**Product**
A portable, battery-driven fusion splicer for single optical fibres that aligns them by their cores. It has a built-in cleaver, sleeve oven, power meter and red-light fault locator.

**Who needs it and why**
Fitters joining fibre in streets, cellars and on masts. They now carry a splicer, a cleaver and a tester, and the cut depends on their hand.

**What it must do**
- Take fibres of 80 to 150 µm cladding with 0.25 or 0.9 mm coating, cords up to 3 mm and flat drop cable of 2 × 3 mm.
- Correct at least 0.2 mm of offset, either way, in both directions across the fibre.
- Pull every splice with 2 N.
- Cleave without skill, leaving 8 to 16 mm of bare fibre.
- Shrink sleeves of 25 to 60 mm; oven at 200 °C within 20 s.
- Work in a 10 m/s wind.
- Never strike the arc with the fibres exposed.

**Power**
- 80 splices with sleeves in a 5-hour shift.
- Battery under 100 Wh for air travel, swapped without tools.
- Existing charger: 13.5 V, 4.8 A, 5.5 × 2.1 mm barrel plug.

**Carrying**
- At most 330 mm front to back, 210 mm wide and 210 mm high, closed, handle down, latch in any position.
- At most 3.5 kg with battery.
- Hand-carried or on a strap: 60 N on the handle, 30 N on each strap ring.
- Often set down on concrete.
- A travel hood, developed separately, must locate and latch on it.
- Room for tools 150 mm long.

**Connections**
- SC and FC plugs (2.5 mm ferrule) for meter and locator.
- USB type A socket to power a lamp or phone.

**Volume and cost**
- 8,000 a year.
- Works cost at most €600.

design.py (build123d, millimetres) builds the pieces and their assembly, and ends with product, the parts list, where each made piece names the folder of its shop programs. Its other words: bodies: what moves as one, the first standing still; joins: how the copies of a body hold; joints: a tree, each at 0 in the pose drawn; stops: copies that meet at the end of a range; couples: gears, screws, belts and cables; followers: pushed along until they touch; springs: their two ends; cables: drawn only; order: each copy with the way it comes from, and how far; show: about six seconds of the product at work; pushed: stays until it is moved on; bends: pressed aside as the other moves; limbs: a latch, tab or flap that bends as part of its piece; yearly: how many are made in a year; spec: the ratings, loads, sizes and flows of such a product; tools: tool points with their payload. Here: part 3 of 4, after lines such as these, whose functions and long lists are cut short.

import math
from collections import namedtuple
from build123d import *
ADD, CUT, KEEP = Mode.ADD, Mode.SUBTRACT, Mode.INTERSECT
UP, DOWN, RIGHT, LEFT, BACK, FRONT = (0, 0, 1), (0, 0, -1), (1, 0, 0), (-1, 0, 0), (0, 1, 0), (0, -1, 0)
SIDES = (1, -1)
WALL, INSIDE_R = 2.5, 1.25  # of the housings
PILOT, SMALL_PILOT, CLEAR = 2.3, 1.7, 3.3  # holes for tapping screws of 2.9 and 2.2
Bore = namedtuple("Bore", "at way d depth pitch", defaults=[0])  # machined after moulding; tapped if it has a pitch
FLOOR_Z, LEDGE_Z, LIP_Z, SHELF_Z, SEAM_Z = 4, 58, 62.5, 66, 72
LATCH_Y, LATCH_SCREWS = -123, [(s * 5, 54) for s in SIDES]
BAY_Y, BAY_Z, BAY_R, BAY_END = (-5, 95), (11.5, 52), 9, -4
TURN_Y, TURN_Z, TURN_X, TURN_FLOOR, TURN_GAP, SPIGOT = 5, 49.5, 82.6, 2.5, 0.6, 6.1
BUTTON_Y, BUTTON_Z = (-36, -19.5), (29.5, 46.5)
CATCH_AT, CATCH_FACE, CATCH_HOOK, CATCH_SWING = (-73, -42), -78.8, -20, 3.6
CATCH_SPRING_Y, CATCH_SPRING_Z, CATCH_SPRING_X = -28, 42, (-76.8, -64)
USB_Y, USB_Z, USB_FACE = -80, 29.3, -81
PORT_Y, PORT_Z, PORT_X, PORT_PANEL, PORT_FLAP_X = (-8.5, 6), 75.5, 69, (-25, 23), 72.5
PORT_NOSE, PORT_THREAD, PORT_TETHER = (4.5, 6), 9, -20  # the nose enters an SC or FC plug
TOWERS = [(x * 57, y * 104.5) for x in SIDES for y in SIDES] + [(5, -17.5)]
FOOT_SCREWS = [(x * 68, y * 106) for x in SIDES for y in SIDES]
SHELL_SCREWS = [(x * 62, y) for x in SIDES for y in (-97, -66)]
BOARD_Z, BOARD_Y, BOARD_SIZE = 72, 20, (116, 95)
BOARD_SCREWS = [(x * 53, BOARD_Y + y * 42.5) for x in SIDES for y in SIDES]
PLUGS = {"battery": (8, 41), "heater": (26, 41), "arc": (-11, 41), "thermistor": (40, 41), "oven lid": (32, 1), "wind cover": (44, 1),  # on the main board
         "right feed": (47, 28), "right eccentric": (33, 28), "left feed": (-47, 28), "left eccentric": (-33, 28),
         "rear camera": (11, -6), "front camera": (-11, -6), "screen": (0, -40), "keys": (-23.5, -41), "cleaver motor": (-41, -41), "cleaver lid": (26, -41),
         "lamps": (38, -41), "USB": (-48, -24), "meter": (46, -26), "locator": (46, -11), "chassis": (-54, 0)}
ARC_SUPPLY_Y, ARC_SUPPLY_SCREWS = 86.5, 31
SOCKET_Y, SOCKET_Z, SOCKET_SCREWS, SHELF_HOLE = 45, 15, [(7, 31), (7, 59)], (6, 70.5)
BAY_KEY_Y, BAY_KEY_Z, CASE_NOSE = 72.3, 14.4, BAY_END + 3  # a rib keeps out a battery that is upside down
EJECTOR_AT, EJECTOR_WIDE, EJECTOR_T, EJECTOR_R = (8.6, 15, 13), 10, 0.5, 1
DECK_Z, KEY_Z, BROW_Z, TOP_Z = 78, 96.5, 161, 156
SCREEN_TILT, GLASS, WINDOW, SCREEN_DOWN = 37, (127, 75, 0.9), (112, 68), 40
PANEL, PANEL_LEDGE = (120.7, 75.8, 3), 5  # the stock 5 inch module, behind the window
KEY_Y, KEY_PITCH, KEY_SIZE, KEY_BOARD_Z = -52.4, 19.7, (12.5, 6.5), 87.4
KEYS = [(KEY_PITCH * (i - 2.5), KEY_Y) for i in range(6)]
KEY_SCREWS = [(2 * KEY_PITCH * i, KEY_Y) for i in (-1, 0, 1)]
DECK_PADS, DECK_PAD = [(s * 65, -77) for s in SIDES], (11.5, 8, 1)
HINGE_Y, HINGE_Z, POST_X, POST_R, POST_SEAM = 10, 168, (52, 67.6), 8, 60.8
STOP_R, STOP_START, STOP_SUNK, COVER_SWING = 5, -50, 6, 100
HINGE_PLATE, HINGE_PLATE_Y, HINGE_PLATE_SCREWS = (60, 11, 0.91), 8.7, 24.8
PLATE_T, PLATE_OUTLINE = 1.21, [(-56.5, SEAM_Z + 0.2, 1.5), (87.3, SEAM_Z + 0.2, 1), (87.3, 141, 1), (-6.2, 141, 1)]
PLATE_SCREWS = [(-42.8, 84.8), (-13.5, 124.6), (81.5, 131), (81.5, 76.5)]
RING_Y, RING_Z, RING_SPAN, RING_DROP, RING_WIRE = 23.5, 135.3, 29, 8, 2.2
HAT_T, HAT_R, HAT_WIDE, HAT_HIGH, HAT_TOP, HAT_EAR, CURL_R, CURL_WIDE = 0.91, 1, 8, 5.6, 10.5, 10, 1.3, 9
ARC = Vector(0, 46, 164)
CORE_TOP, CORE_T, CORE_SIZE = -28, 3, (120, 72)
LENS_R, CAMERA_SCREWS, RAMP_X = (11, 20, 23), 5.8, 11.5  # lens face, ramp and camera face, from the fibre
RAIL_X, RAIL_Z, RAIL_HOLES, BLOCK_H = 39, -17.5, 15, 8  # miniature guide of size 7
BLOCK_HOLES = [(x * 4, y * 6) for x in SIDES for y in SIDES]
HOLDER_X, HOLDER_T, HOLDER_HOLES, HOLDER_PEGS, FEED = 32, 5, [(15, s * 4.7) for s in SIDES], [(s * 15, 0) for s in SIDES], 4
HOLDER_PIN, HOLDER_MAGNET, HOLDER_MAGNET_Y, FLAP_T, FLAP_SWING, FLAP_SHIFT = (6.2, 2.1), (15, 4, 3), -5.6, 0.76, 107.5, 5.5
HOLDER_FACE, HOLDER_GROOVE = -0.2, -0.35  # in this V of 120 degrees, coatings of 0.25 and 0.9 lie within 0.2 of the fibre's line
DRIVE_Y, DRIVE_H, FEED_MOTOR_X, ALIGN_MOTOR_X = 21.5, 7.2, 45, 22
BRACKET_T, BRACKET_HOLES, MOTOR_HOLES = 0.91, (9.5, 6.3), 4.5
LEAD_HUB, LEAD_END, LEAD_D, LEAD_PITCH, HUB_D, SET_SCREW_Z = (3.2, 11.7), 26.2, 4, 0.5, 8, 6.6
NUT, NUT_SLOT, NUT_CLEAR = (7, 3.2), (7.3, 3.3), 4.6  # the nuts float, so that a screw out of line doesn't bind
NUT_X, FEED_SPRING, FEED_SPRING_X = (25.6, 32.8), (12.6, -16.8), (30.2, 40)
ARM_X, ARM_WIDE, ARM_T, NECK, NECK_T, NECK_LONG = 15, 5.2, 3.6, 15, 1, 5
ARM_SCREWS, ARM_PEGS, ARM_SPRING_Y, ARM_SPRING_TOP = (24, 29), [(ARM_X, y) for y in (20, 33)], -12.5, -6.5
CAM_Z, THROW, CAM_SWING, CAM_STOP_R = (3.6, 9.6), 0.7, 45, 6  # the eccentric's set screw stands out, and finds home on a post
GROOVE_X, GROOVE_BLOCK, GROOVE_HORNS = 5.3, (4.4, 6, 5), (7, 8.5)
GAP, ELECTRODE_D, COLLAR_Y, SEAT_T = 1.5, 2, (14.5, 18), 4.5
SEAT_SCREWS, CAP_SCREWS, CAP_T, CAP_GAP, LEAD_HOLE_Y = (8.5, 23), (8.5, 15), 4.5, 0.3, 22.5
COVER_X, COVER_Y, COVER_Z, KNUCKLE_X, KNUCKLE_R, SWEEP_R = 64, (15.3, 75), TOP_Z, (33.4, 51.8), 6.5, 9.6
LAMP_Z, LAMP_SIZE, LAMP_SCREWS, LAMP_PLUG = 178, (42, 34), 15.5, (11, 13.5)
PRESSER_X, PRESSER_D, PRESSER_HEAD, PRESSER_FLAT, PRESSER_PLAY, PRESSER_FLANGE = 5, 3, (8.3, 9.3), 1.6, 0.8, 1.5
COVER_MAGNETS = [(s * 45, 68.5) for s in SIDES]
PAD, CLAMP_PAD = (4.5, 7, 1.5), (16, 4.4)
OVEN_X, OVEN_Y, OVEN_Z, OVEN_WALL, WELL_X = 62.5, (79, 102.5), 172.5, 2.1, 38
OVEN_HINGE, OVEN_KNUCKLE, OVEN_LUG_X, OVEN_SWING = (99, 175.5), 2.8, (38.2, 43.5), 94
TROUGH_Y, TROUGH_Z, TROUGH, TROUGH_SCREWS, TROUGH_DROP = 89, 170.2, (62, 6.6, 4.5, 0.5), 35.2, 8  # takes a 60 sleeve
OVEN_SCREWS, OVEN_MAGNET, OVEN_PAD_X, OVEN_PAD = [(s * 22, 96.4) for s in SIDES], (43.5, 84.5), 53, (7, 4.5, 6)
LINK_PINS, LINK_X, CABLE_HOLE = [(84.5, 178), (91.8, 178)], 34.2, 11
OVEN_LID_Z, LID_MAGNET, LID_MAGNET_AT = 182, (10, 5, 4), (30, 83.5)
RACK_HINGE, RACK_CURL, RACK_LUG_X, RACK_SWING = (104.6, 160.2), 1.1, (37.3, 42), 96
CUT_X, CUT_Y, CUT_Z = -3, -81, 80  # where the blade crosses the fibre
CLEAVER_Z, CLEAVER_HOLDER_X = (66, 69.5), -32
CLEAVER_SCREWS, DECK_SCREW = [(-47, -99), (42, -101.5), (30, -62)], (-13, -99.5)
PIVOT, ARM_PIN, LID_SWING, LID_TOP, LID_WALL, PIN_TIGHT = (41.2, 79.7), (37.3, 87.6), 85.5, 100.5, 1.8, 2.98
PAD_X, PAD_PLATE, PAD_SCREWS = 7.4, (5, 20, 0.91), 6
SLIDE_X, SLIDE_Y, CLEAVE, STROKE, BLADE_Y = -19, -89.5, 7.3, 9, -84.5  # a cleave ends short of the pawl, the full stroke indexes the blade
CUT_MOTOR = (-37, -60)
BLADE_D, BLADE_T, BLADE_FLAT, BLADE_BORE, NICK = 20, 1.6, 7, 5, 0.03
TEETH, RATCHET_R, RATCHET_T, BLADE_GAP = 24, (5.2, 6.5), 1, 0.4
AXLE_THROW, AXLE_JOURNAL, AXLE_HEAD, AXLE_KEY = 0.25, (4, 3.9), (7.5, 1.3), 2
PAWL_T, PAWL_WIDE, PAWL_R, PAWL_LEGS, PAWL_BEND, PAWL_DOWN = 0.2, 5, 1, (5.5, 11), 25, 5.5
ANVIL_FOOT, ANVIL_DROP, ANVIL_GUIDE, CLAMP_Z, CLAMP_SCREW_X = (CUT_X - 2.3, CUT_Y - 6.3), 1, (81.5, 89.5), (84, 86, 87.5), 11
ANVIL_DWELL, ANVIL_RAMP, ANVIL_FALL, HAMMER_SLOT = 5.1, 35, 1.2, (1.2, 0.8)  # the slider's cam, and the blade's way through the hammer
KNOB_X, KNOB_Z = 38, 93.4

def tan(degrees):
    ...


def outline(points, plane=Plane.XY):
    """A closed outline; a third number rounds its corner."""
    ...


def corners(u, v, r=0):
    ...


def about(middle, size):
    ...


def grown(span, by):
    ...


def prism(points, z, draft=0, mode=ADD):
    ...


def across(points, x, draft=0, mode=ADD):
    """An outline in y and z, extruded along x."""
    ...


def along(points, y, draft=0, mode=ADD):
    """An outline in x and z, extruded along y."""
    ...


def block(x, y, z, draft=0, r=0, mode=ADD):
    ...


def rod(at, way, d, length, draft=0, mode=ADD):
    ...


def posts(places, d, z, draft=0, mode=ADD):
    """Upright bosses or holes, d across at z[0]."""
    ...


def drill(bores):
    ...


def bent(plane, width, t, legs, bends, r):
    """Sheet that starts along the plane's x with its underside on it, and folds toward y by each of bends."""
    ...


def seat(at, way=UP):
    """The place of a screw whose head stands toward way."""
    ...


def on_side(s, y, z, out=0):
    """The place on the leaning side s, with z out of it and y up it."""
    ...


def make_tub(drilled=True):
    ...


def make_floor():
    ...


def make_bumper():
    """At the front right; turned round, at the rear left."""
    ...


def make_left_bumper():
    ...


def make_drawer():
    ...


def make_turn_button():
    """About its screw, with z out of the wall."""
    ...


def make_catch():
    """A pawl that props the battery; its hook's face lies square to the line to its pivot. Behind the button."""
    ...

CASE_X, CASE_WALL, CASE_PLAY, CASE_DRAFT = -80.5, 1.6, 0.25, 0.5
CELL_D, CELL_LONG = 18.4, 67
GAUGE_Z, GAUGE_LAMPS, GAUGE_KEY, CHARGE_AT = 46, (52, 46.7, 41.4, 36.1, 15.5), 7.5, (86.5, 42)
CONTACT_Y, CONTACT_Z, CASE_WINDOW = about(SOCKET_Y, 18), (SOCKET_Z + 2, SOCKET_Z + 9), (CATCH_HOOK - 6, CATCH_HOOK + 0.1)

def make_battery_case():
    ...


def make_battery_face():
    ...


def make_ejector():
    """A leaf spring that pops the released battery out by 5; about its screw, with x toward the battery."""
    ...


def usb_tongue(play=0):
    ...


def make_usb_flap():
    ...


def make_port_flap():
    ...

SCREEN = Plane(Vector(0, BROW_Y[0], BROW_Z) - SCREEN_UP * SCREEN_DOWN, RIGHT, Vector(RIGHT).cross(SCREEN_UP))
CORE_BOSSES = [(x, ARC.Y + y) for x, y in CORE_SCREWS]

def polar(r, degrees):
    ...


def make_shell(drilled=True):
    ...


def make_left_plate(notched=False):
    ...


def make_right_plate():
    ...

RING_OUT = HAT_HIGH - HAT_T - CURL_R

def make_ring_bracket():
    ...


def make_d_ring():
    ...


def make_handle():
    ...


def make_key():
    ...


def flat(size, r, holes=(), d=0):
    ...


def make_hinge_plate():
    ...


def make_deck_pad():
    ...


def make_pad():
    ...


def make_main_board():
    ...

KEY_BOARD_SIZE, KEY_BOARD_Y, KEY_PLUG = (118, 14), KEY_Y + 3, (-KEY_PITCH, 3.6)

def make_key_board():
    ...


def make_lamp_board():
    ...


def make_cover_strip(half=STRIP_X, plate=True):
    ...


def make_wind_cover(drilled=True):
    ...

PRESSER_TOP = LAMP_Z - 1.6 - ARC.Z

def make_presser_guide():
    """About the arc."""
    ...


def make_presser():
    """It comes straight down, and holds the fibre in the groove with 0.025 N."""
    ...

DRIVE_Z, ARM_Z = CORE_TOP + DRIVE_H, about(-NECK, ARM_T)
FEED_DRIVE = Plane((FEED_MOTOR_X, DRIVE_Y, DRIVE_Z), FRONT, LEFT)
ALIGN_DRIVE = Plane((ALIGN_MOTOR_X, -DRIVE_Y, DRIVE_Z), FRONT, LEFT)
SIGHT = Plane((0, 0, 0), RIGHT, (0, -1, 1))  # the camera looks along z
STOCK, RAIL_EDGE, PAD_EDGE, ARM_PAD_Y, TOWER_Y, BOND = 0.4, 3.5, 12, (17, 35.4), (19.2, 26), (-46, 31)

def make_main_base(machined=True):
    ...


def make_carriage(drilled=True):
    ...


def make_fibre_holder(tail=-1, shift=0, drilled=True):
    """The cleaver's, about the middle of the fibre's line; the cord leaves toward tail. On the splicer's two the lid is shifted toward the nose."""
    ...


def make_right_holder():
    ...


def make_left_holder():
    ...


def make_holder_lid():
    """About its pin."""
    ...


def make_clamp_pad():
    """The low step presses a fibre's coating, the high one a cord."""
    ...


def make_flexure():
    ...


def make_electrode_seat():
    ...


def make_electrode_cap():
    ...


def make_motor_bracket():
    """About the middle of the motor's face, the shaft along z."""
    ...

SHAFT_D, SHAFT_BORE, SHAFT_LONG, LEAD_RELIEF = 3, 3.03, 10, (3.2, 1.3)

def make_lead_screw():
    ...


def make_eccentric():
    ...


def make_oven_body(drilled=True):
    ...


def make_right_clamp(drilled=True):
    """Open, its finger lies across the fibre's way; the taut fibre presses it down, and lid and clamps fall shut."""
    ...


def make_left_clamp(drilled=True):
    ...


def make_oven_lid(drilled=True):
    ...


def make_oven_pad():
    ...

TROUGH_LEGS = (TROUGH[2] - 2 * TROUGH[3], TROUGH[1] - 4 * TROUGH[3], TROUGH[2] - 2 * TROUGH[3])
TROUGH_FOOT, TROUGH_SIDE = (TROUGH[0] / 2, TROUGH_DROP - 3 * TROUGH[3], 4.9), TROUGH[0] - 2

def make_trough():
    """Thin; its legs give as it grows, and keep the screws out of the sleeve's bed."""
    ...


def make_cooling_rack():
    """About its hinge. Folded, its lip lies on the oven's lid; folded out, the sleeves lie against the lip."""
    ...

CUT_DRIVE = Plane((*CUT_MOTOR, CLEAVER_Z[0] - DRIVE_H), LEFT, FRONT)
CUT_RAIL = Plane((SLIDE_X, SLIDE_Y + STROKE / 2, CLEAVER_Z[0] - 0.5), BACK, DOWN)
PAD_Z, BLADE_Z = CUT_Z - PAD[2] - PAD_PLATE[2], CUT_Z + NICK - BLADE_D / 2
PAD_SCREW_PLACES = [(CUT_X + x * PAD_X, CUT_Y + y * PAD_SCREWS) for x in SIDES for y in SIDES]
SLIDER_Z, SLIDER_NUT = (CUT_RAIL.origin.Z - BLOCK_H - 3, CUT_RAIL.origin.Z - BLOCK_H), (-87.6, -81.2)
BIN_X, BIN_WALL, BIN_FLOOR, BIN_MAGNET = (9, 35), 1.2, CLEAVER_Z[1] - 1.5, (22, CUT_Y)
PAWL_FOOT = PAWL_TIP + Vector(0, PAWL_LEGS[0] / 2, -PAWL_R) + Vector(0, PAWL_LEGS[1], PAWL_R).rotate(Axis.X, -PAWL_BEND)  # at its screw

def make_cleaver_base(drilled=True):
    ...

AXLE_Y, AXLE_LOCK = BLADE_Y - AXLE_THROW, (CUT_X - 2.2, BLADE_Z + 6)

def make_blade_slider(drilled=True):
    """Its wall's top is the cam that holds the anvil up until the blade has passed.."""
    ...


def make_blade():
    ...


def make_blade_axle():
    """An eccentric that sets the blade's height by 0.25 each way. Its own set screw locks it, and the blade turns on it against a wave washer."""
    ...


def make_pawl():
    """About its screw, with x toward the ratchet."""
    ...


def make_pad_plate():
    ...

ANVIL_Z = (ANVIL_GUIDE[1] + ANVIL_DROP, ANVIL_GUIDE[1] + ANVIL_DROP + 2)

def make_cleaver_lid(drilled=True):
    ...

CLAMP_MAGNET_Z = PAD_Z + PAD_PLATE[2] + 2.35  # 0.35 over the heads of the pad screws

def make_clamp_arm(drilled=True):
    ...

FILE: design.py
def make_anvil():
    """The hammer straddles the blade's edge, and breaks the nicked fibre when the foot drops off the slider's cam.."""
    (x, y), tip = ANVIL_FOOT, CUT_Z + 0.6
    with BuildPart() as anvil:
        posts([(CUT_X, CUT_Y)], 3, (ANVIL_Z[0], tip), 0.5)
        chamfer(anvil.edges().group_by(Axis.Z)[0], 0.3)
        block(about(CUT_X, HAMMER_SLOT[0]), about(CUT_Y, 4), (tip, tip + HAMMER_SLOT[1]), 5, mode=CUT)
        posts([(x, y)], 2.4, (ANVIL_Z[0], CUT_Z - 1))
        fillet(anvil.edges().group_by(Axis.Z)[0], 0.9)
        block((x - 2, CUT_X + 1.8), (y - 2, CUT_Y + 1.8), ANVIL_Z, 1, 1)
        posts([(x, y)], 2.3, (ANVIL_Z[1], 95), 2)
    return anvil.part


def bin_body(inset):
    x, y, cut = grown(BIN_X, -inset), about(CUT_Y, 22 - 2 * inset), 4 - 0.6 * inset
    with BuildPart() as body:
        prism([(x[0] + cut, y[0]), (x[1] - cut, y[0]), (x[1], y[0] + cut), (x[1], y[1] - cut), (x[1] - cut, y[1]), (x[0] + cut, y[1]), (x[0], y[1] - cut), (x[0], y[0] + cut)], (CUT_Z - 1, BIN_FLOOR + inset), 5)
        fillet(body.edges() - body.edges().group_by(Axis.Z)[-1], 1.5 * BIN_WALL - inset)
    return body.part


def make_scrap_bin():
    floor = BIN_FLOOR
    with BuildPart() as tray:
        add(bin_body(0))
        add(bin_body(BIN_WALL), mode=CUT)
        posts([BIN_MAGNET], 6.6, (floor, floor + 3.2), 3)
        posts([BIN_MAGNET], 4.05, (floor, floor + 2), mode=CUT)
    return tray.part


# ---------------------------------------------------------------- springs: wire, outside, active coils, free and fitted length

SPRINGS = {"feed": (0.45, 4, 12, 19, FEED_SPRING_X[1] - FEED_SPRING_X[0]), "arm": (0.45, 3.6, 7, 9.8, ARM_SPRING_TOP - ARM_Z[1]),
           "catch": (0.6, 5, 9, 16, CATCH_SPRING_X[1] - CATCH_SPRING_X[0]), "anvil": (0.3, 3.4, 7, 8.2, LID_TOP - LID_WALL - ANVIL_Z[1]),
           "presser": (0.12, 2.5, 9, 4.8, PRESSER_TOP - PRESSER_HEAD[1])}


def make_spring(name):
    wire, outer, _, _, fitted = SPRINGS[name]
    with BuildPart() as spring:
        posts([(0, 0)], outer, (0, fitted))
        posts([(0, 0)], outer - 2 * wire, (0, fitted), mode=CUT)
    return spring.part


# ---------------------------------------------------------------- bought parts

PIVOTS = {"Hinge screw": ((7, 3), (4, 19), (3, 3.8)), "Handle screw": ((6.5, 1.6), (4, 2.4), (3, 3.8)), "Oven pivot": ((5, 2.5), (3, 19.5), (2.5, 5))}

def turned(*steps, bore=0):
    """Round steps of (diameter, from, to) along z."""
    with BuildPart() as piece:
        for d, *z in steps:
            posts([(0, 0)], d, z)
        if bore:
            posts([(0, 0)], bore, (-50, 50), mode=CUT)
    return piece.part


def screw(kind, d, length):
    head, high = {"pan": (1.9 * d, 0.83 * d), "cap": ({1.6: 3, 2: 3.8, 2.5: 4.5, 3: 5.5}[d] if kind == "cap" else 0, d), "button": (5.7, 1.65), "sunk": (2.24 * d, 0), "set": (0, 0)}[kind]
    with BuildPart() as piece:
        point = 0.8 * d if kind == "pan" else 0.12 * d
        top = [(head / 2, 0), (head / 2, high, {"pan": 0.55 * high, "cap": 0.15, "button": 0.85 * high}[kind]), (0, high)] if high else [(head / 2, 0), (0, 0)] * bool(head) or [(0, 0)]
        revolve(outline([(0, -length), (d / 2 - 0.4 * d * (kind == "pan") - 0.12 * d * (kind != "pan"), -length), (d / 2, point - length), (d / 2, -0.62 * d * (kind == "sunk")), *top], Plane.XZ), Axis.Z)
        with BuildSketch(Plane.XY.offset(high)):
            if kind == "pan":
                Rectangle(d, 0.22 * d)
                Rectangle(0.22 * d, d)
            else:
                RegularPolygon(d * (0.26 if kind == "set" else 0.42), 6)
        extrude(amount=-0.42 * d, mode=CUT)
    return piece.part


def shoulder_screw(head, shoulder, thread):
    """Each is (diameter, length); the origin lies under the head."""
    with BuildPart() as piece:
        add(turned((head[0], 0, head[1]), (shoulder[0], -shoulder[1], 0), (thread[0], -shoulder[1] - thread[1], -shoulder[1])))
        fillet(piece.edges().group_by(Axis.Z)[-1], 0.5)
        with BuildSketch(Plane.XY.offset(head[1])):
            RegularPolygon(0.42 * thread[0], 6)
        extrude(amount=-1.3, mode=CUT)
    return piece.part


def make_nut(flats, high, d):
    with BuildPart() as nut:
        with BuildSketch():
            RegularPolygon(flats / 2, 6, major_radius=False)
            Circle(d / 2, mode=CUT)
        extrude(amount=high)
    return nut.part


def make_motor(stepper=True):
    with BuildPart() as motor:
        block(about(0, 12), about(0, 10), (-9 if stepper else -24, 0), r=1)
        posts([(0, 0)], 10, (-19.5 if stepper else -32, -9))
        posts([(0, 0)], 4, (0, 0.7))
        posts([(0, 0)], SHAFT_D + 0.06, (-6, 0.7), mode=CUT)
        posts([(0, 0)], 5.1, (-6, -4), mode=CUT)
        posts([(s * MOTOR_HOLES, 0) for s in SIDES], 1.6, (-3, 0), mode=CUT)
    return motor.part


def make_motor_shaft():
    with BuildPart() as shaft:
        add(turned((SHAFT_D, -4.1, SHAFT_LONG), (5, -5.95, -4.05)))
        block((-2, 2), (-2, -1), (2, SHAFT_LONG), mode=CUT)
    return shaft.part


def rail_section(play):
    half = [(3.5 + play, -1), (3.5 + play, 2.8 + play), (3 + play, 2.8 + play), (3 + play, 3.8 - play), (3.5 + play, 3.8 - play), (3.5 + play, 4.8 + play)]
    return [(s * y, max(z, 0)) for s in SIDES for y, z in half[::s]]


def make_rail():
    with BuildPart() as rail:
        across(rail_section(0), about(0, 40))
        posts([(i * RAIL_HOLES, 0) for i in (-1, 0, 1)], 2.4, (0, 4.8), mode=CUT)
        posts([(i * RAIL_HOLES, 0) for i in (-1, 0, 1)], 4.2, (2.5, 4.8), mode=CUT)
    return rail.part


def make_rail_block():
    with BuildPart() as carrier:
        block(about(0, 22.5), about(0, 17), (1.5, BLOCK_H))
        across(rail_section(0.02), about(0, 40), mode=CUT)
        posts(BLOCK_HOLES, 2, (BLOCK_H - 2.5, BLOCK_H), mode=CUT)
    return carrier.part

def make_camera():
    with BuildPart() as camera:
        block(about(0, 15.4), about(0, 14), (-58, -LENS_R[2]), r=1)
        posts([(0, 0)], 7.6, (-LENS_R[2], -LENS_R[0]))
        posts([(0, 0)], 4.5, (-LENS_R[0] - 0.6, -LENS_R[0]), mode=CUT)
        posts([(s * CAMERA_SCREWS, 0) for s in SIDES], 1.6, (-LENS_R[2] - 4.5, -LENS_R[2]), mode=CUT)
    return camera.part


def make_v_groove():
    """A fibre of 0.125 lies in the groove with its axis at z = 0; two horns, 2.2 apart, funnel it in."""
    with BuildPart() as groove:
        block((GROOVE_X - GROOVE_BLOCK[0] / 2, GROOVE_HORNS[1]), about(0, GROOVE_BLOCK[1]), (-GROOVE_BLOCK[2], 0))
        block(GROOVE_HORNS, about(0, 3.6), (0, 1))
        across([(-2, 1.91), (0, -0.09), (2, 1.91)], (0, 10), mode=CUT)
    return groove.part


def make_electrode():
    with BuildPart() as electrode:
        r = ELECTRODE_D / 2
        revolve(outline([(0, GAP / 2), (0.05, GAP / 2), (r, 4.3), (r, COLLAR_Y[0]), (2, COLLAR_Y[0]), (2, COLLAR_Y[1]), (0, COLLAR_Y[1])]), Axis.Y)
    return electrode.part


def make_cell_pack():
    with BuildPart() as pack:
        for row, count in enumerate((5, 4)):
            for i in range(count):
                y, z = sum(BAY_Y) / 2 + (i - (count - 1) / 2) * (CELL_D - 0.2), 23.9 + row * 15.7
                rod((BAY_END - CASE_WALL, y, z), LEFT, CELL_D, CELL_LONG)
    return pack.part


def make_gauge():
    with BuildPart() as gauge:
        block((CASE_X, CASE_X + 3), (4, 78), (17.5, 48.7))
        for y, d in [*((y, 2.3) for y in GAUGE_LAMPS), (GAUGE_KEY, 5.2)]:
            rod((CASE_X, y, GAUGE_Z), LEFT, d, WALL - 0.2)
    return gauge.part


def make_charge_socket():
    with BuildPart() as socket:
        posts([(0, 0)], 6.9, (-11, 0))
        posts([(0, 0)], 5.7, (-9.5, 0), mode=CUT)  # barrel plug 5.5 x 2.1
        posts([(0, 0)], 2, (-9.5, -1.5))
    return socket.part


def make_battery_contacts():
    with BuildPart() as plate:
        block((CASE_NOSE - CASE_WALL, CASE_NOSE), grown(CONTACT_Y, -0.05), grown(CONTACT_Z, -0.05))
    return plate.part


def make_battery_socket():
    with BuildPart() as socket:
        block((2, 12), about(SOCKET_Y, 35), (SOCKET_Z, SOCKET_Z + 2), r=2)
        block((2, 12), CONTACT_Y, (SOCKET_Z, SOCKET_Z + 9))
        for y in (-6, -2, 2, 6):
            rod((2, SOCKET_Y + y, sum(CONTACT_Z) / 2), LEFT, 2, 2 - CASE_NOSE)
        posts(SOCKET_SCREWS, CLEAR, (SOCKET_Z, SOCKET_Z + 2), mode=CUT)
    return socket.part


def make_usb_socket():
    with BuildPart() as socket:
        across(corners(about(USB_Y, 13.9), about(USB_Z, 6.9)), (-80.6, -65))
        across(corners(about(USB_Y, 15.4), about(USB_Z, 9)), (USB_FACE, -80.6))
        for s in SIDES:  # sprung barbs behind the wall
            along([(x, USB_Z + s * z) for x, z in ((-79.2, 4), (-79.2, 3.7), (-73.5, 3.3), (-72, 3.45))], about(USB_Y, 5))
        across(corners(about(USB_Y, 12.5), about(USB_Z, 5.1)), (USB_FACE, -71.5), mode=CUT)  # USB 2.0 type A
        across(usb_tongue(), (USB_FACE + 0.5, -71.5))
    return socket.part


def make_port():
    with BuildPart() as port:
        add(turned((8, 0, 1), (PORT_NOSE[0], 1, PORT_NOSE[1]), (6, -PORT_THREAD, 0)))
        posts([(0, 0)], 2.5, (PORT_NOSE[1] - 6, PORT_NOSE[1]), mode=CUT)  # a split sleeve for a 2.5 ferrule
    return port.part


def make_arc_supply():
    with BuildPart() as supply:
        block(about(0, 70), about(0, 26), (0, 2), r=3)
        block(about(0, 52), about(0, 26), (0, 20), r=2)
        posts([(s * ARC_SUPPLY_SCREWS, 0) for s in SIDES], CLEAR, (0, 2), mode=CUT)
    return supply.part


def make_heater():
    _, wide, _, t = TROUGH
    with BuildPart() as foil:
        bent(Plane((0, -wide / 2 - 0.2, 4), DOWN, RIGHT), TROUGH_SIDE - 2, 0.2, (4 - 2 * t, TROUGH_LEGS[1], 4 - 2 * t), (90, 90), 2 * t)
        block((-6, 6), (-2, 2), (-1.6, -0.2))
    return foil.part


def make_knob():
    with BuildPart() as knob:
        add(turned((2.5, -2.5, 2), (4.2, 0, 0.6)))
        with Locations((0, 0, 3.5)):
            Sphere(3.2)
    return knob.part


LATCH_PIVOT, LATCH_OPEN, HOOK_PIVOT = Vector(0, -130.3, 54.8), 29, Vector(0, -132.7, 47.5)


def make_latch_base():
    with BuildPart() as base:
        along(corners((-11, 11), (36, 59), 1), (LATCH_Y, LATCH_Y - 1.2))
        for s in SIDES:
            across([(LATCH_Y - 0.1, 51), (LATCH_Y - 0.1, 59), (-134, 59, 3.5), (-134, 51, 3.5)], (s * 9.8, s * 11))
            rod(LATCH_PIVOT + (s * 9.2, 0, 0), (s, 0, 0), 3, 4)
            rod(LATCH_PIVOT + (s * 12.5, 0, 0), (s, 0, 0), 4.6, 0.8)
        drill(Bore((x, LATCH_Y - 1.2, z), BACK, CLEAR, 1.2) for x, z in LATCH_SCREWS)
    return base.part


def make_latch_lever():
    y, z = LATCH_PIVOT.Y, LATCH_PIVOT.Z
    with BuildPart() as shut:
        for s in SIDES:
            across([(y - 4.5, z + 3.8, 3.5), (y + 3.8, z + 3.8, 3.5), (y + 4.5, z - 8), (LATCH_Y, z - 22), (LATCH_Y, z - 25), (y - 4.5, z - 25)], (s * 11.15, s * 12.35))
        across([(y - 4.5, z - 17.2), (y - 4.5, z - 31, 6), (y - 6.5, z - 37), (y - 5.4, z - 37.4), (y - 3.3, z - 31.2, 7), (y - 3.3, z - 17.2)], (-12.35, 12.35))
        along([(-14, z + 9), (14, z + 9), (14, z - 25), (12.35, z - 37.4, 3), (-12.35, z - 37.4, 3), (-14, z - 25)], (-110, -150), mode=KEEP)
    with BuildPart() as lever:
        add(shut.part.rotate(Axis(LATCH_PIVOT, RIGHT), -LATCH_OPEN))
        rod(LATCH_PIVOT - (14, 0, 0), RIGHT, 3.1, 28, mode=CUT)
        rod(HOOK_PIVOT - (13, 0, 0), RIGHT, 2.6, 26)
    return lever.part


def make_latch_hook():
    with BuildPart() as hook:
        across([(-130.3, 45.5), (-130.3, 49.8, 1), (-151, 49.8), (-151, 41.95), (-136, 41.95)], (-9.6, 9.6))
        along(corners((-8.5, 8.5), (43, 48.7), 0.5), (-148, -152), mode=CUT)
        for s in SIDES:
            across(corners((-147, -162.7), (43.2, 48.4), 2.4), (s * 7.4, s * 8.6))
        rod((-9.3, -160, 45.8), RIGHT, 3, 18.6)
        rod(HOOK_PIVOT - (13, 0, 0), RIGHT, 2.7, 26, mode=CUT)
    return hook.part


# ---------------------------------------------------------------- places

HALVES = [Pos(ARC) * Rot(0, 0, a) for a in (0, 180)]
DRIVES = [half * drive.location for drive in (FEED_DRIVE, ALIGN_DRIVE) for half in HALVES] + [CUT_DRIVE.location]
RAILS = [half * Pos(RAIL_X, 0, RAIL_Z) for half in HALVES] + [CUT_RAIL.location]
BLOCKS = RAILS[:2] + [RAILS[2] * Pos(-STROKE / 2, 0)]
HOLDERS = [Pos(ARC + (s * HOLDER_X, 0, 0)) for s in SIDES] + [Pos(CLEAVER_HOLDER_X, CUT_Y, CUT_Z)]
TAILS = [1, -1, -1]
FLAPS = [holder * Pos(-tail * shift, 0) for holder, tail, shift in zip(HOLDERS, TAILS, (FLAP_SHIFT, FLAP_SHIFT, 0))]
NUTS = [half * Plane((sum(NUT_X) / 2, DRIVE_Y, DRIVE_Z), UP, LEFT).location for half in HALVES] + [Plane((CUT_MOTOR[0], sum(SLIDER_NUT) / 2, CUT_DRIVE.origin.Z), UP, FRONT).location]
BLADE_PLACE = Plane((CUT_X, BLADE_Y, BLADE_Z), BACK, RIGHT).location
CAMERAS = [half * SIGHT.location for half in HALVES]
RINGS = [on_side(s, RING_Y, RING_Z).location for s in SIDES]
TURN_PLACE = Plane((TURN_X, TURN_Y, TURN_Z), BACK, RIGHT).location
OVEN_PIVOT_X = OVEN_LUG_X[1] - (OVEN_HINGE[1] - OVEN_Z + 1) * tan(1) + PIVOTS["Oven pivot"][1][1]  # the shoulders seat on the lugs, and leave the warm lid room to grow
FLIP, LAMP_FACE = Rot(180, 0, 0), LAMP_Z - 1.6


def plate_place(s):
    side = on_side(s, 0, SEAM_Z, -PLATE_T * (s > 0))
    return Plane(side.origin, BACK, side.z_dir * s).location


def point(place, *at):
    return (place * Pos(*at)).position


def way(place, v=UP):
    return point(place, *v) - place.position


if __name__ == "__main__":
    tap_6, tap_8, tap_9, tap_13, tap_small = *(screw("pan", 2.9, n) for n in (6.5, 8, 9.5, 13)), screw("pan", 2.2, 6.5)
    m2_4, m2_5, m2_6, m2_8 = (screw("cap", 2, n) for n in (4, 5, 6, 8))
    magnet, hall, washer = turned((4, 0, 2)), flat((4, 3, 1.5), 0), turned((9, 0, 0.8), bore=3.2)
    bumper, left_bumper, key, pad, motor, shaft, port = make_bumper(), make_left_bumper(), make_key(), make_pad(), make_motor(), make_motor_shaft(), make_port()
    copies = lambda piece, places: [place * piece for place in places]
    assembly = Compound(children=[
        Pos() * make_tub(),  # Tub-1
        Pos() * make_floor(),  # Floor-1
        *copies(tap_9, [seat((*p, SHELF_Z - WALL - 2.2), DOWN) for p in TOWERS]),  # Floor screw
        *copies(bumper, [Rot(0, 0, a) for a in (0, 180)]),  # Right bumper
        *copies(left_bumper, [Rot(0, 0, a) for a in (0, 180)]),  # Left bumper
        *copies(tap_9, [seat((*p, 2.6), DOWN) for p in FOOT_SCREWS]),  # Bumper screw
        Pos() * make_drawer(),  # Drawer-1
        TURN_PLACE * make_turn_button(),  # Turn button-1
        TURN_PLACE * Pos(0, 0, TURN_FLOOR) * turned((8.8, 0, TURN_GAP + 0.2), bore=SPIGOT + 0.3),  # Wave washer-1
        TURN_PLACE * Pos(0, 0, TURN_FLOOR + TURN_GAP) * washer,  # Washer-1
        TURN_PLACE * Pos(0, 0, TURN_FLOOR + TURN_GAP + 0.8) * tap_8,  # Button screw-1
        Pos() * make_catch(),  # Battery catch-1
        Pos(*CATCH_AT, BUTTON_Z[0] - 0.8) * washer,  # Washer-2
        seat((*CATCH_AT, BUTTON_Z[0] - 0.8), DOWN) * tap_9,  # Catch screw-1
        seat((CATCH_SPRING_X[0], CATCH_SPRING_Y, CATCH_SPRING_Z), RIGHT) * make_spring("catch"),  # Catch spring-1
        Pos() * make_battery_case(),  # Battery case-1
        Pos() * make_battery_face(),  # Battery face-1
        Pos() * make_cell_pack(),  # Cell pack-1
        Pos() * make_gauge(),  # Charge gauge-1
        seat((CASE_X - WALL + 0.3, *CHARGE_AT), LEFT) * make_charge_socket(),  # Charge socket-1
        Pos() * make_battery_contacts(),  # Battery contacts-1
        Pos() * make_battery_socket(),  # Battery socket-1
        *copies(tap_9, [seat((*p, SOCKET_Z + 2)) for p in SOCKET_SCREWS]),  # Socket screw
        Pos(EJECTOR_AT) * Rot(0, 0, 180) * make_ejector(),  # Ejector leaf-1
        Pos(EJECTOR_AT) * Pos(0, 0, EJECTOR_T) * tap_6,  # Ejector screw-1
        Pos() * make_usb_socket(),  # USB socket-1
        Pos() * make_usb_flap(),  # USB flap-1
        seat((PORT_X, PORT_Y[0], PORT_Z), RIGHT) * port,  # Meter port-1
        seat((PORT_X, PORT_Y[1], PORT_Z), RIGHT) * port,  # Locator port-1
        *copies(make_nut(10, 3, 6), [Plane((PORT_X - 3, y, PORT_Z), UP, LEFT).location for y in PORT_Y]),  # Port nut
        Pos() * make_port_flap(),  # Port flap-1
        Pos() * make_latch_base(),  # Latch base-1
        Pos() * make_latch_lever(),  # Latch lever-1
        Pos() * make_latch_hook(),  # Latch hook-1
        *copies(tap_8, [seat((x, LATCH_Y - 1.2, z), FRONT) for x, z in LATCH_SCREWS]),  # Latch screw
        Pos(0, BOARD_Y, BOARD_Z) * make_main_board(),  # Main board-1
        Pos(0, ARC_SUPPLY_Y, BOARD_Z) * make_arc_supply(),  # Arc supply-1
        *copies(tap_9, [seat((*p, BOARD_Z + 1.6)) for p in BOARD_SCREWS] + [seat((s * ARC_SUPPLY_SCREWS, ARC_SUPPLY_Y, BOARD_Z + 2)) for s in SIDES]),  # Board screw
        Pos() * make_shell(),  # Shell-1
        *copies(tap_9, [seat((*p, SHELF_Z - WALL), DOWN) for p in SHELL_SCREWS]),  # Shell screw
        SCREEN.location * Pos(0, -PANEL_LEDGE / 2, -WALL - PANEL[2]) * flat(PANEL, 0),  # Screen-1
        SCREEN.location * flat(GLASS, 4),  # Cover glass-1
        *copies(key, [Pos(*p) for p in KEYS[:5]]),  # Key
        Pos(*KEYS[5]) * key,  # Power key-1
        Pos(0, KEY_BOARD_Y, KEY_BOARD_Z) * make_key_board(),  # Key board-1
        *copies(tap_small, [seat((*p, KEY_BOARD_Z), DOWN) for p in KEY_SCREWS]),  # Key screw
        *copies(make_deck_pad(), [Pos(*p, DECK_Z - DECK_PAD[2]) for p in DECK_PADS]),  # Deck pad
        Pos(0, HINGE_PLATE_Y, BROW_Z - HINGE_PLATE[2]) * make_hinge_plate(),  # Hinge plate-1
        *copies(tap_6, [seat((s * HINGE_PLATE_SCREWS, HINGE_PLATE_Y, BROW_Z)) for s in SIDES]),  # Top screw
        plate_place(1) * make_right_plate(),  # Right plate-1
        plate_place(-1) * make_left_plate(),  # Left plate-1
        *copies(tap_8, [on_side(s, *p).location for s in SIDES for p in PLATE_SCREWS]),  # Plate screw
        *copies(make_ring_bracket(), RINGS),  # Ring bracket
        *copies(make_d_ring(), [ring * Pos(0, -RING_DROP, RING_OUT) for ring in RINGS]),  # D-ring
        *copies(tap_8, [ring * Pos(s * RING_SPAN / 2, 0, HAT_T) for ring in RINGS for s in SIDES]),  # Ring screw
        *copies(turned((4, -4, 0), bore=3), [seat((s * x, HINGE_Y, HINGE_Z), (s * out, 0, 0)) for s in SIDES for x, out in ((POST_X[0], -1), (POST_X[1], 1))]),  # Insert
        Pos() * make_handle(),  # Handle-1
        *copies(shoulder_screw(*PIVOTS["Handle screw"]), [seat((s * (POST_X[1] + 2.4), HINGE_Y, HINGE_Z), (s, 0, 0)) for s in SIDES]),  # Handle screw
        Pos() * make_wind_cover(),  # Wind cover-1
        Pos() * make_cover_strip(),  # Cover strip-1
        *copies(shoulder_screw(*PIVOTS["Hinge screw"]), [seat((s * (POST_X[0] - 19), HINGE_Y, HINGE_Z), (-s, 0, 0)) for s in SIDES]),  # Hinge screw
        *copies(screw("set", 2, 12), [seat((s * (KNUCKLE_X[1] - STOP_SUNK + 12), *polar(STOP_R, STOP_START)), (s, 0, 0)) for s in SIDES]),  # Stop pin
        Pos(0, ARC.Y, LAMP_Z) * FLIP * make_lamp_board(),  # Lamp board-1
        Pos(ARC) * make_presser_guide(),  # Presser guide-1
        *copies(screw("pan", 2.2, 8), [seat((s * LAMP_SCREWS, ARC.Y, LAMP_FACE - PRESSER_FLANGE), DOWN) for s in SIDES]),  # Lamp screw

        *copies(make_presser(), [half * Pos(PRESSER_X, 0, 0) for half in HALVES]),  # Presser
        *copies(make_spring("presser"), [half * Pos(PRESSER_X, 0, PRESSER_HEAD[1]) for half in HALVES]),  # Presser spring
        *copies(magnet, [Pos(*p, COVER_Z) for p in COVER_MAGNETS] + [Pos(*COVER_MAGNETS[0], TOP_Z - 2)]),  # Magnet
        Pos(*COVER_MAGNETS[1], TOP_Z - WALL - 1.5) * hall,  # Cover switch-1
        Pos(ARC) * make_main_base(),  # Main base-1
        *copies(tap_13, [seat((*p, ARC.Z + CORE_TOP - CORE_T), DOWN) for p in CORE_BOSSES]),  # Base screw
        Pos(ARC + (*BOND, CORE_TOP)) * flat((4.5, 8, 0.5), 2, [(0, 0)], 2.2),  # Bonding lug-1
        Pos(ARC + (*BOND, CORE_TOP + 0.5)) * m2_4,  # Bonding screw-1
        *copies(make_camera(), CAMERAS),  # Camera
        *copies(screw("cap", 1.6, 6), [camera * Pos(s * CAMERA_SCREWS, 0, -LENS_R[1]) for camera in CAMERAS for s in SIDES]),  # Camera screw
        *copies(make_rail(), RAILS),  # Guide rail
        *copies(make_rail_block(), BLOCKS),  # Guide block
        *copies(m2_6, [rail * Pos(s * RAIL_HOLES, 0, 2.5) for rail in RAILS for s in SIDES]),  # Rail screw
        *copies(make_carriage(), HALVES),  # Carriage
        *copies(m2_4, [place * Pos(*p, BLOCK_H + 2) for place in BLOCKS[:2] for p in BLOCK_HOLES]),  # Block screw
        *copies(m2_5, [BLOCKS[2] * Pos(*p, BLOCK_H + 3) for p in BLOCK_HOLES]),  # Slider screw
        *copies(make_spring("feed"), [half * seat((FEED_SPRING_X[0], *FEED_SPRING), RIGHT) for half in HALVES]),  # Feed spring
        *copies(turned((2, 0, 8)), [half * seat((FEED_SPRING_X[1] + 2.6, *FEED_SPRING), LEFT) for half in HALVES]),  # Spring pin
        *copies(motor, DRIVES[:2]),  # Feed stepper
        *copies(shaft, DRIVES[:2]),  # Feed stepper shaft
        *copies(motor, DRIVES[2:4]),  # Align stepper
        *copies(shaft, DRIVES[2:4]),  # Align stepper shaft
        DRIVES[4] * make_motor(stepper=False),  # Cleaver motor-1
        DRIVES[4] * shaft,  # Cleaver motor shaft-1
        *copies(make_motor_bracket(), DRIVES),  # Motor bracket
        *copies(screw("cap", 1.6, 3), [drive * Pos(s * MOTOR_HOLES, 0, BRACKET_T) for drive in DRIVES for s in SIDES]),  # Motor screw
        *copies(m2_4, [drive * seat((s * BRACKET_HOLES[0], BRACKET_T - DRIVE_H, -BRACKET_HOLES[1]), BACK) for drive in DRIVES for s in SIDES]),  # Bracket screw
        *copies(make_lead_screw(), DRIVES[:2] + DRIVES[4:]),  # Lead screw
        *copies(make_nut(*NUT, LEAD_D), [nut * Pos(0, 0, -NUT[1] / 2) for nut in NUTS]),  # Lead nut
        *copies(make_eccentric(), DRIVES[2:4]),  # Eccentric
        *copies(screw("set", 2, 2.5), [drive * seat((0, -3.5, SET_SCREW_Z), FRONT) for drive in DRIVES[:2] + DRIVES[4:]]),  # Set screw
        *copies(screw("set", 2, CAM_STOP_R - 1), [drive * seat((0, -CAM_STOP_R, SET_SCREW_Z), FRONT) for drive in DRIVES[2:4]]),  # Home screw
        *copies(make_flexure(), HALVES),  # Flexure
        *copies(m2_8, [half * Pos(ARM_X, y, ARM_Z[1]) for half in HALVES for y in ARM_SCREWS]),  # Flexure screw
        *copies(make_spring("arm"), [half * Pos(ARM_X, ARM_SPRING_Y, ARM_Z[1]) for half in HALVES]),  # Arm spring
        *copies(screw("cap", 2, 16), [half * Pos(ARM_X, ARM_SPRING_Y, ARM_SPRING_TOP) for half in HALVES]),  # Spring screw
        *copies(make_v_groove(), HALVES),  # V-groove
        *copies(make_electrode_seat(), HALVES),  # Electrode seat
        *copies(m2_8, [half * Pos(s * SEAT_SCREWS[0], SEAT_SCREWS[1]) for half in HALVES for s in SIDES]),  # Seat screw
        *copies(turned((2.85, -10, -2.2), bore=2.1), [half * Pos(0, LEAD_HOLE_Y) for half in HALVES]),  # Lead sleeve
        *copies(make_electrode(), HALVES),  # Electrode
        *copies(make_electrode_cap(), HALVES),  # Electrode cap
        *copies(turned((3, -4, 0), bore=2), [half * Pos(s * CAP_SCREWS[0], CAP_SCREWS[1]) for half in HALVES for s in SIDES]),  # Cap insert
        *copies(flat((4.2, 6, 4), 0), [half * Pos(0, COLLAR_Y[1] + 3, -2.2) for half in HALVES]),  # Electrode contact
        *copies(m2_8, [half * Pos(s * CAP_SCREWS[0], CAP_SCREWS[1], CAP_T) for half in HALVES for s in SIDES]),  # Cap screw
        HOLDERS[0] * make_right_holder(),  # Right holder-1
        HOLDERS[1] * make_left_holder(),  # Left holder-1
        HOLDERS[2] * make_fibre_holder(),  # Fibre holder-1
        *copies(m2_6, [holder * Pos(tail * x, y, -2.2) for holder, tail in zip(HOLDERS, TAILS) for x, y in HOLDER_HOLES]),  # Holder screw
        *copies(flat(HOLDER_MAGNET, 0), [flap * Pos(0, HOLDER_MAGNET_Y, HOLDER_FACE - HOLDER_MAGNET[2]) for flap in FLAPS]),  # Holder magnet
        *copies(make_holder_lid(), [flap * Pos(0, *HOLDER_PIN) for flap in FLAPS]),  # Holder lid
        *copies(make_clamp_pad(), [flap * Rot(0, 0, 90 - 90 * tail) for flap, tail in zip(FLAPS, TAILS)]),  # Clamp pad
        *copies(turned((2, 0, 24)), [flap * seat((-12, *HOLDER_PIN), RIGHT) for flap in FLAPS]),  # Holder pin
        Pos() * make_oven_body(),  # Oven body-1
        *copies(tap_9, [seat((*p, TOP_Z + 2.2)) for p in OVEN_SCREWS]),  # Oven screw
        Pos(0, TROUGH_Y, TROUGH_Z) * make_trough(),  # Trough-1
        Pos(0, TROUGH_Y, TROUGH_Z) * make_heater(),  # Heater-1
        *copies(tap_small, [seat((s * TROUGH_SCREWS, TROUGH_Y, TROUGH_Z - TROUGH_DROP + TROUGH[3])) for s in SIDES]),  # Trough screw
        Pos() * make_oven_lid(),  # Oven lid-1
        *copies(flat(LID_MAGNET, 0), [Pos(s * LID_MAGNET_AT[0], LID_MAGNET_AT[1], OVEN_LID_Z - 0.8) for s in SIDES]),  # Lid magnet
        Pos(WELL_X - 3.5, OVEN_Y[0] + 2.15, OVEN_Z - 2) * Rot(-91, 0, 0) * hall,  # Hall switch-1
        Pos(0, *RACK_HINGE) * make_cooling_rack(),  # Cooling rack-1
        *copies(turned((2, 0, 10)), [seat((s * RACK_LUG_X[1], *RACK_HINGE), (-s, 0, 0)) for s in SIDES]),  # Rack pin
        Pos() * make_right_clamp(),  # Right clamp-1
        Pos() * make_left_clamp(),  # Left clamp-1
        *copies(turned((2, 0, 6)), [seat((s * LINK_X, *p), (s, 0, 0)) for s in SIDES for p in LINK_PINS]),  # Link pin
        *copies(make_oven_pad(), [Pos(s * OVEN_PAD_X, TROUGH_Y, OVEN_Z - 0.3) for s in SIDES]),  # Oven pad
        *copies(magnet, [Pos(s * OVEN_MAGNET[0], OVEN_MAGNET[1], z) for z in (OVEN_Z, OVEN_Z - 2) for s in SIDES]),  # Oven magnet
        *copies(shoulder_screw(*PIVOTS["Oven pivot"]), [seat((s * OVEN_PIVOT_X, *OVEN_HINGE), (s, 0, 0)) for s in SIDES]),  # Oven pivot
        Pos() * make_cleaver_base(),  # Cleaver base-1
        *copies(tap_9, [seat((*p, CLEAVER_Z[0]), DOWN) for p in CLEAVER_SCREWS]),  # Cleaver screw
        seat((*DECK_SCREW, DECK_Z - 0.06)) * screw("sunk", 2, 6),  # Deck screw-1
        *copies(make_pad_plate(), [Pos(CUT_X + s * PAD_X, CUT_Y, PAD_Z) for s in SIDES]),  # Pad plate
        *copies(m2_5, [Pos(*p, PAD_Z + PAD_PLATE[2]) for p in PAD_SCREW_PLACES]),  # Pad screw
        *copies(pad, [Pos(CUT_X + s * PAD_X, CUT_Y, z) for z in (CUT_Z - PAD[2], CUT_Z) for s in SIDES]),  # Pad
        Pos() * make_blade_slider(),  # Blade slider-1
        BLADE_PLACE * make_blade(),  # Blade-1
        BLADE_PLACE * Pos(0, 0, BLADE_T + RATCHET_T) * turned((7.4, 0, BLADE_GAP + 0.1), bore=5.2),  # Blade washer-1
        BLADE_PLACE * make_blade_axle(),  # Blade axle-1
        Pos(AXLE_LOCK[0], AXLE_Y, BLADE_Z + AXLE_JOURNAL[0] / 2 + 4) * screw("set", 2, 4),  # Axle screw-1
        Pos(PAWL_FOOT) * Rot(0, 0, -90) * make_pawl(),  # Pawl-1
        seat(PAWL_FOOT - (0, 0, PAWL_T), DOWN) * m2_4,  # Pawl screw-1
        Plane((CUT_X + PAD_X, CUT_Y + 10.5 - (PAD_Z - 1.7 - CLEAVER_Z[1]) * tan(2), PAD_Z - 1.7), RIGHT, (0, 1, tan(2))).location * hall,  # Hall switch-2
        Pos() * make_scrap_bin(),  # Scrap bin-1
        *copies(magnet, [Pos(*BIN_MAGNET, z) for z in (BIN_FLOOR, BIN_FLOOR - 2)]),  # Bin magnet
        Pos() * make_cleaver_lid(),  # Cleaver lid-1
        *copies(turned((3, 0, 26)), [seat((x, CUT_Y - 13, z), BACK) for x, z in (PIVOT, ARM_PIN)]),  # Lid pin
        Pos(KNOB_X, CUT_Y, KNOB_Z) * make_knob(),  # Ball stud-1
        Pos() * make_clamp_arm(),  # Clamp arm-1
        seat((CLAMP_SCREW_X, CUT_Y, CLAMP_Z[0]), DOWN) * m2_8,  # Arm screw-1
        *copies(magnet, [Pos(*p, CLAMP_MAGNET_Z) for p in PAD_SCREW_PLACES]),  # Arm magnet
        Pos() * make_anvil(),  # Anvil-1
        Pos(*ANVIL_FOOT, ANVIL_Z[1]) * make_spring("anvil"),  # Anvil spring-1
    ])


# ---------------------------------------------------------------- product

def n(name, first=1, last=None):
    return [f"{name}-{i}" for i in range(first, (last or first) + 1)]


def made(material, finish, *names, **more):
    return {name: {"folder": name.lower().replace(" ", "_").replace("-", "_"), "material": material, "finish": finish, **more} for name in names}


def bought(what, *names, **more):
    return {name: {"bought": what, **more} for name in names}


def tapped(d, pitch, places, z):
    return [{"male": False, "d": d, "pitch": pitch, "from": (*p, z[0]), "to": (*p, z[1])} for p in places]


def joined(how, host, *guests):
    return [[guest, host, how] for guest in guests]


def hinge(name, at, axis, swing=None, on="frame", **more):
    return {"name": name, "type": "hinge", "on": on, "moves": name, "at": at, "axis": axis, **({"range": swing} if swing else {}), **more}


def slide(name, at, axis, travel, on="frame", **more):
    return {"name": name, "type": "slide", "on": on, "moves": name, "at": at, "axis": axis, "range": travel, **more}


def stops(joint, *ends):
    return [{"joint": joint, "at": at, "between": pair} for at, *pair in ends]


def put(names, side=None, travel=30, **more):
    return {"put": [names] if isinstance(names, str) else names, **({"from": side, "travel": travel} if side is not None else {}), **more}


def group(name, *steps):
    return {"group": name, "steps": list(steps)}


def drive_group(i, motor, tip, lock):
    out = way(DRIVES[i - 1])
    return group(f"drive {i}", put(f"Motor bracket-{i}"), put(motor, -out), put(n("Motor screw", 2 * i - 1, 2 * i), out),
                 put(tip, out), put(lock, way(DRIVES[i - 1], FRONT)))


def holder_steps(i):
    return [group(f"holder lid {i}", put(f"Holder lid-{i}"), put(f"Clamp pad-{i}", DOWN)),
            group(f"holder {i}", put(HOLDER[i]), put(f"Holder magnet-{i}", UP), put(f"@holder lid {i}", UP), put(f"Holder pin-{i}", RIGHT)),
            put(f"@holder {i}", UP), put(n("Holder screw", 2 * i - 1, 2 * i), UP)]


def cable(d, *points, finish="black rubber"):
    """Each point is (place, direction), with its body in front if that isn't the frame."""
    return {"d": d, "finish": finish, "through": [p if len(p) == 3 else ("frame", *p) for p in points]}


def to_board(name, d, *points, high=6, **more):
    x, y = PLUGS[name]
    return cable(d, *points, ((x, BOARD_Y + y, BOARD_Z + 1.6 + high), DOWN), **more)


def in_half(i, at, towards):
    return point(HALVES[i - 1], *at), way(HALVES[i - 1], towards)


BLACK, SILVER, STEEL, RUBBER = "#29292b plastic", "#cfd0d3 paint", "stainless steel", "black rubber"
HANDS, HOLDER = [(1, 1, "right"), (2, -1, "left")], {1: "Right holder-1", 2: "Left holder-1", 3: "Fibre holder-1"}
LATCH = {"bought": "stainless toggle latch with sprung hook", "finish": "chrome", "material": "stainless steel 304"}
GUIDE = {"bought": "miniature linear guide MGN7C, rail 40", "finish": STEEL, "material": "stainless steel 420"}
FEED_STEPPER, ALIGN_STEPPER = ({"bought": f"geared stepper motor 10 mm, 18 degrees, 1:{ratio}, 5 V 1 W", "finish": STEEL, "material": "steel"} for ratio in (50, 298))
MOTOR = {"bought": "DC gear motor N20 with encoder, 1000 rpm, 12 V 2 W", "finish": STEEL, "material": "steel"}
GEARBOX = {"grams": 9, "threads": tapped(1.6, 0.35, [(s * MOTOR_HOLES, 0) for s in SIDES], (0, -3))}
FERRULE_THREAD = [{"male": True, "d": 6, "pitch": 0.75, "from": [0, 0, 0], "to": [0, 0, -PORT_THREAD]}]
FEED_TURN, CUT_TURN = 360 * FEED / LEAD_PITCH, 360 * STROKE / LEAD_PITCH

product = {
    "name": "Fibre fusion splicer with built-in cleaver",
    "yearly": 8000,
    "pieces": {
        **made("PC-ABS", BLACK, "Drawer", "Turn button", "Scrap bin"),
        **made("PC-ABS V0", BLACK, "Tub", "Floor", "Wind cover", "Battery case", "Battery face"),
        **made("PC-ABS V0", SILVER, "Shell", "Cover strip"),
        **made("PA6-GF30", BLACK, "Handle"),
        **made("PPS-GF40", BLACK, "Oven body"),
        **made("PBT-GF30 V0", BLACK, "Right clamp", "Left clamp", "Electrode seat", "Electrode cap", "Flexure", "Presser guide"),
        **made("PPSU", BLACK, "Presser"),
        **made("PC V0", "clear", "Oven lid"),
        **made("acetal (POM)", BLACK, "Battery catch", "Anvil"),
        **made("rubber EPDM", RUBBER, "Right bumper", "Left bumper", "USB flap", "Port flap", "Deck pad", "Pad", "Clamp pad"),
        **made("foam", RUBBER, "Oven pad"),
        **made("silicone", RUBBER, "Key"),
        **made("silicone", "#c8282d rubber", "Power key", folder="key"),
        **made("aluminium A380", "aluminium", "Main base", "Cleaver base"),
        **made("zinc", "zinc", "Carriage", "Blade slider"),
        **made("zinc", "#252527 paint", "Fibre holder", "Right holder", "Left holder", "Cleaver lid"),
        **made("zinc", "chrome", "Clamp arm"),
        **made("aluminium 5052-H32", "#dcdcde aluminium", "Right plate", "Left plate", "Hinge plate"),
        **made("aluminium 5052-H32", "aluminium", "Trough"),
        **made("stainless steel 304", STEEL, "Ring bracket", "D-ring", "Motor bracket", "Cooling rack"),
        **made("stainless steel 430", STEEL, "Holder lid", "Pad plate"),
        **made("phosphor bronze", "phosphor bronze", "Pawl", "Ejector leaf", flexible=True),

        **made("stainless steel 303", STEEL, "Lead screw", threads=[{"male": True, "d": LEAD_D, "pitch": LEAD_PITCH, "from": [0, 0, LEAD_HUB[1] + LEAD_RELIEF[1]], "to": [0, 0, LEAD_END]}]),
        **made("stainless steel 303", STEEL, "Eccentric", "Blade axle"),
        **made("stainless steel 304", STEEL, "Feed spring", "Arm spring", "Catch spring", "Anvil spring", "Presser spring"),
        **made("FR4", "green", "Main board", "Key board", "Lamp board"),
        **bought("TAPPING 2.9x6.5", "Ejector screw", "Top screw", finish="chrome"),
        **bought("TAPPING 2.9x8", "Latch screw", "Plate screw", "Ring screw", "Button screw", finish="chrome"),
        **bought("TAPPING 2.9x9.5", "Floor screw", "Bumper screw", "Catch screw", "Socket screw", "Board screw", "Shell screw", "Oven screw", "Cleaver screw", finish="chrome"),
        **bought("TAPPING 2.9x13", "Base screw"),
        **bought("TAPPING 2.2x6.5", "Key screw", "Trough screw"),
        **bought("TAPPING 2.2x8", "Lamp screw"),
        **bought("ISO4762 M1.6x3", "Motor screw"),
        **bought("ISO4762 M1.6x6", "Camera screw"),
        **bought("ISO4762 M2x4", "Bracket screw", "Block screw", "Pawl screw", "Bonding screw"),
        **bought("ISO4762 M2x5", "Slider screw", "Pad screw", finish="zinc steel"),  # the arm's magnets pull on the pad screws' heads
        **bought("ISO4762 M2x6", "Rail screw", "Holder screw", finish=STEEL),
        **bought("ISO4762 M2x8", "Flexure screw", "Seat screw", "Cap screw", "Arm screw"),
        **bought("ISO4762 M2x16", "Spring screw"),  # set with thread locker
        **{name: {"bought": f"shoulder screw {d} x {long}, M{m}, with locking patch", "finish": "blackened steel" if name == "Handle screw" else STEEL, "material": "stainless steel 304", "grams": round(0.7 + long / 12, 1),
                  "threads": [{"male": True, "d": m, "pitch": {3: 0.5, 2.5: 0.45}[m], "from": [0, 0, -long], "to": [0, 0, -long - thread]}]}
           for name, (_, (d, long), (m, thread)) in PIVOTS.items()},
        **bought("ISO10642 M2x6", "Deck screw", finish=STEEL),
        **bought("ISO4026 M2x2.5", "Set screw"),  # set with thread locker
        **bought("ISO4026 M2x4", "Axle screw"),
        **bought("ISO4026 M2x5", "Home screw"),  # set with thread locker
        **bought("ISO4026 M2x12", "Stop pin"),
        **bought("ISO4032 M4x0.5", "Lead nut", finish="brass", material="brass"),
        **bought("ISO4035 M6x0.75", "Port nut"),
        **bought("large washer ISO 7093 M3", "Washer", finish=STEEL, material="steel", grams=0.35),
        **bought("wave spring washer 6.4 x 8.8, 20 N", "Wave washer", finish=STEEL, material="stainless spring steel 301", grams=0.1, flexible=True),
        **bought("light wave spring washer 5.2 x 7.4, 8 N", "Blade washer", finish=STEEL, material="stainless spring steel 301", grams=0.05, flexible=True),
        **bought("INSERT M3x4", "Insert"),
        **bought("INSERT M2x4", "Cap insert"),
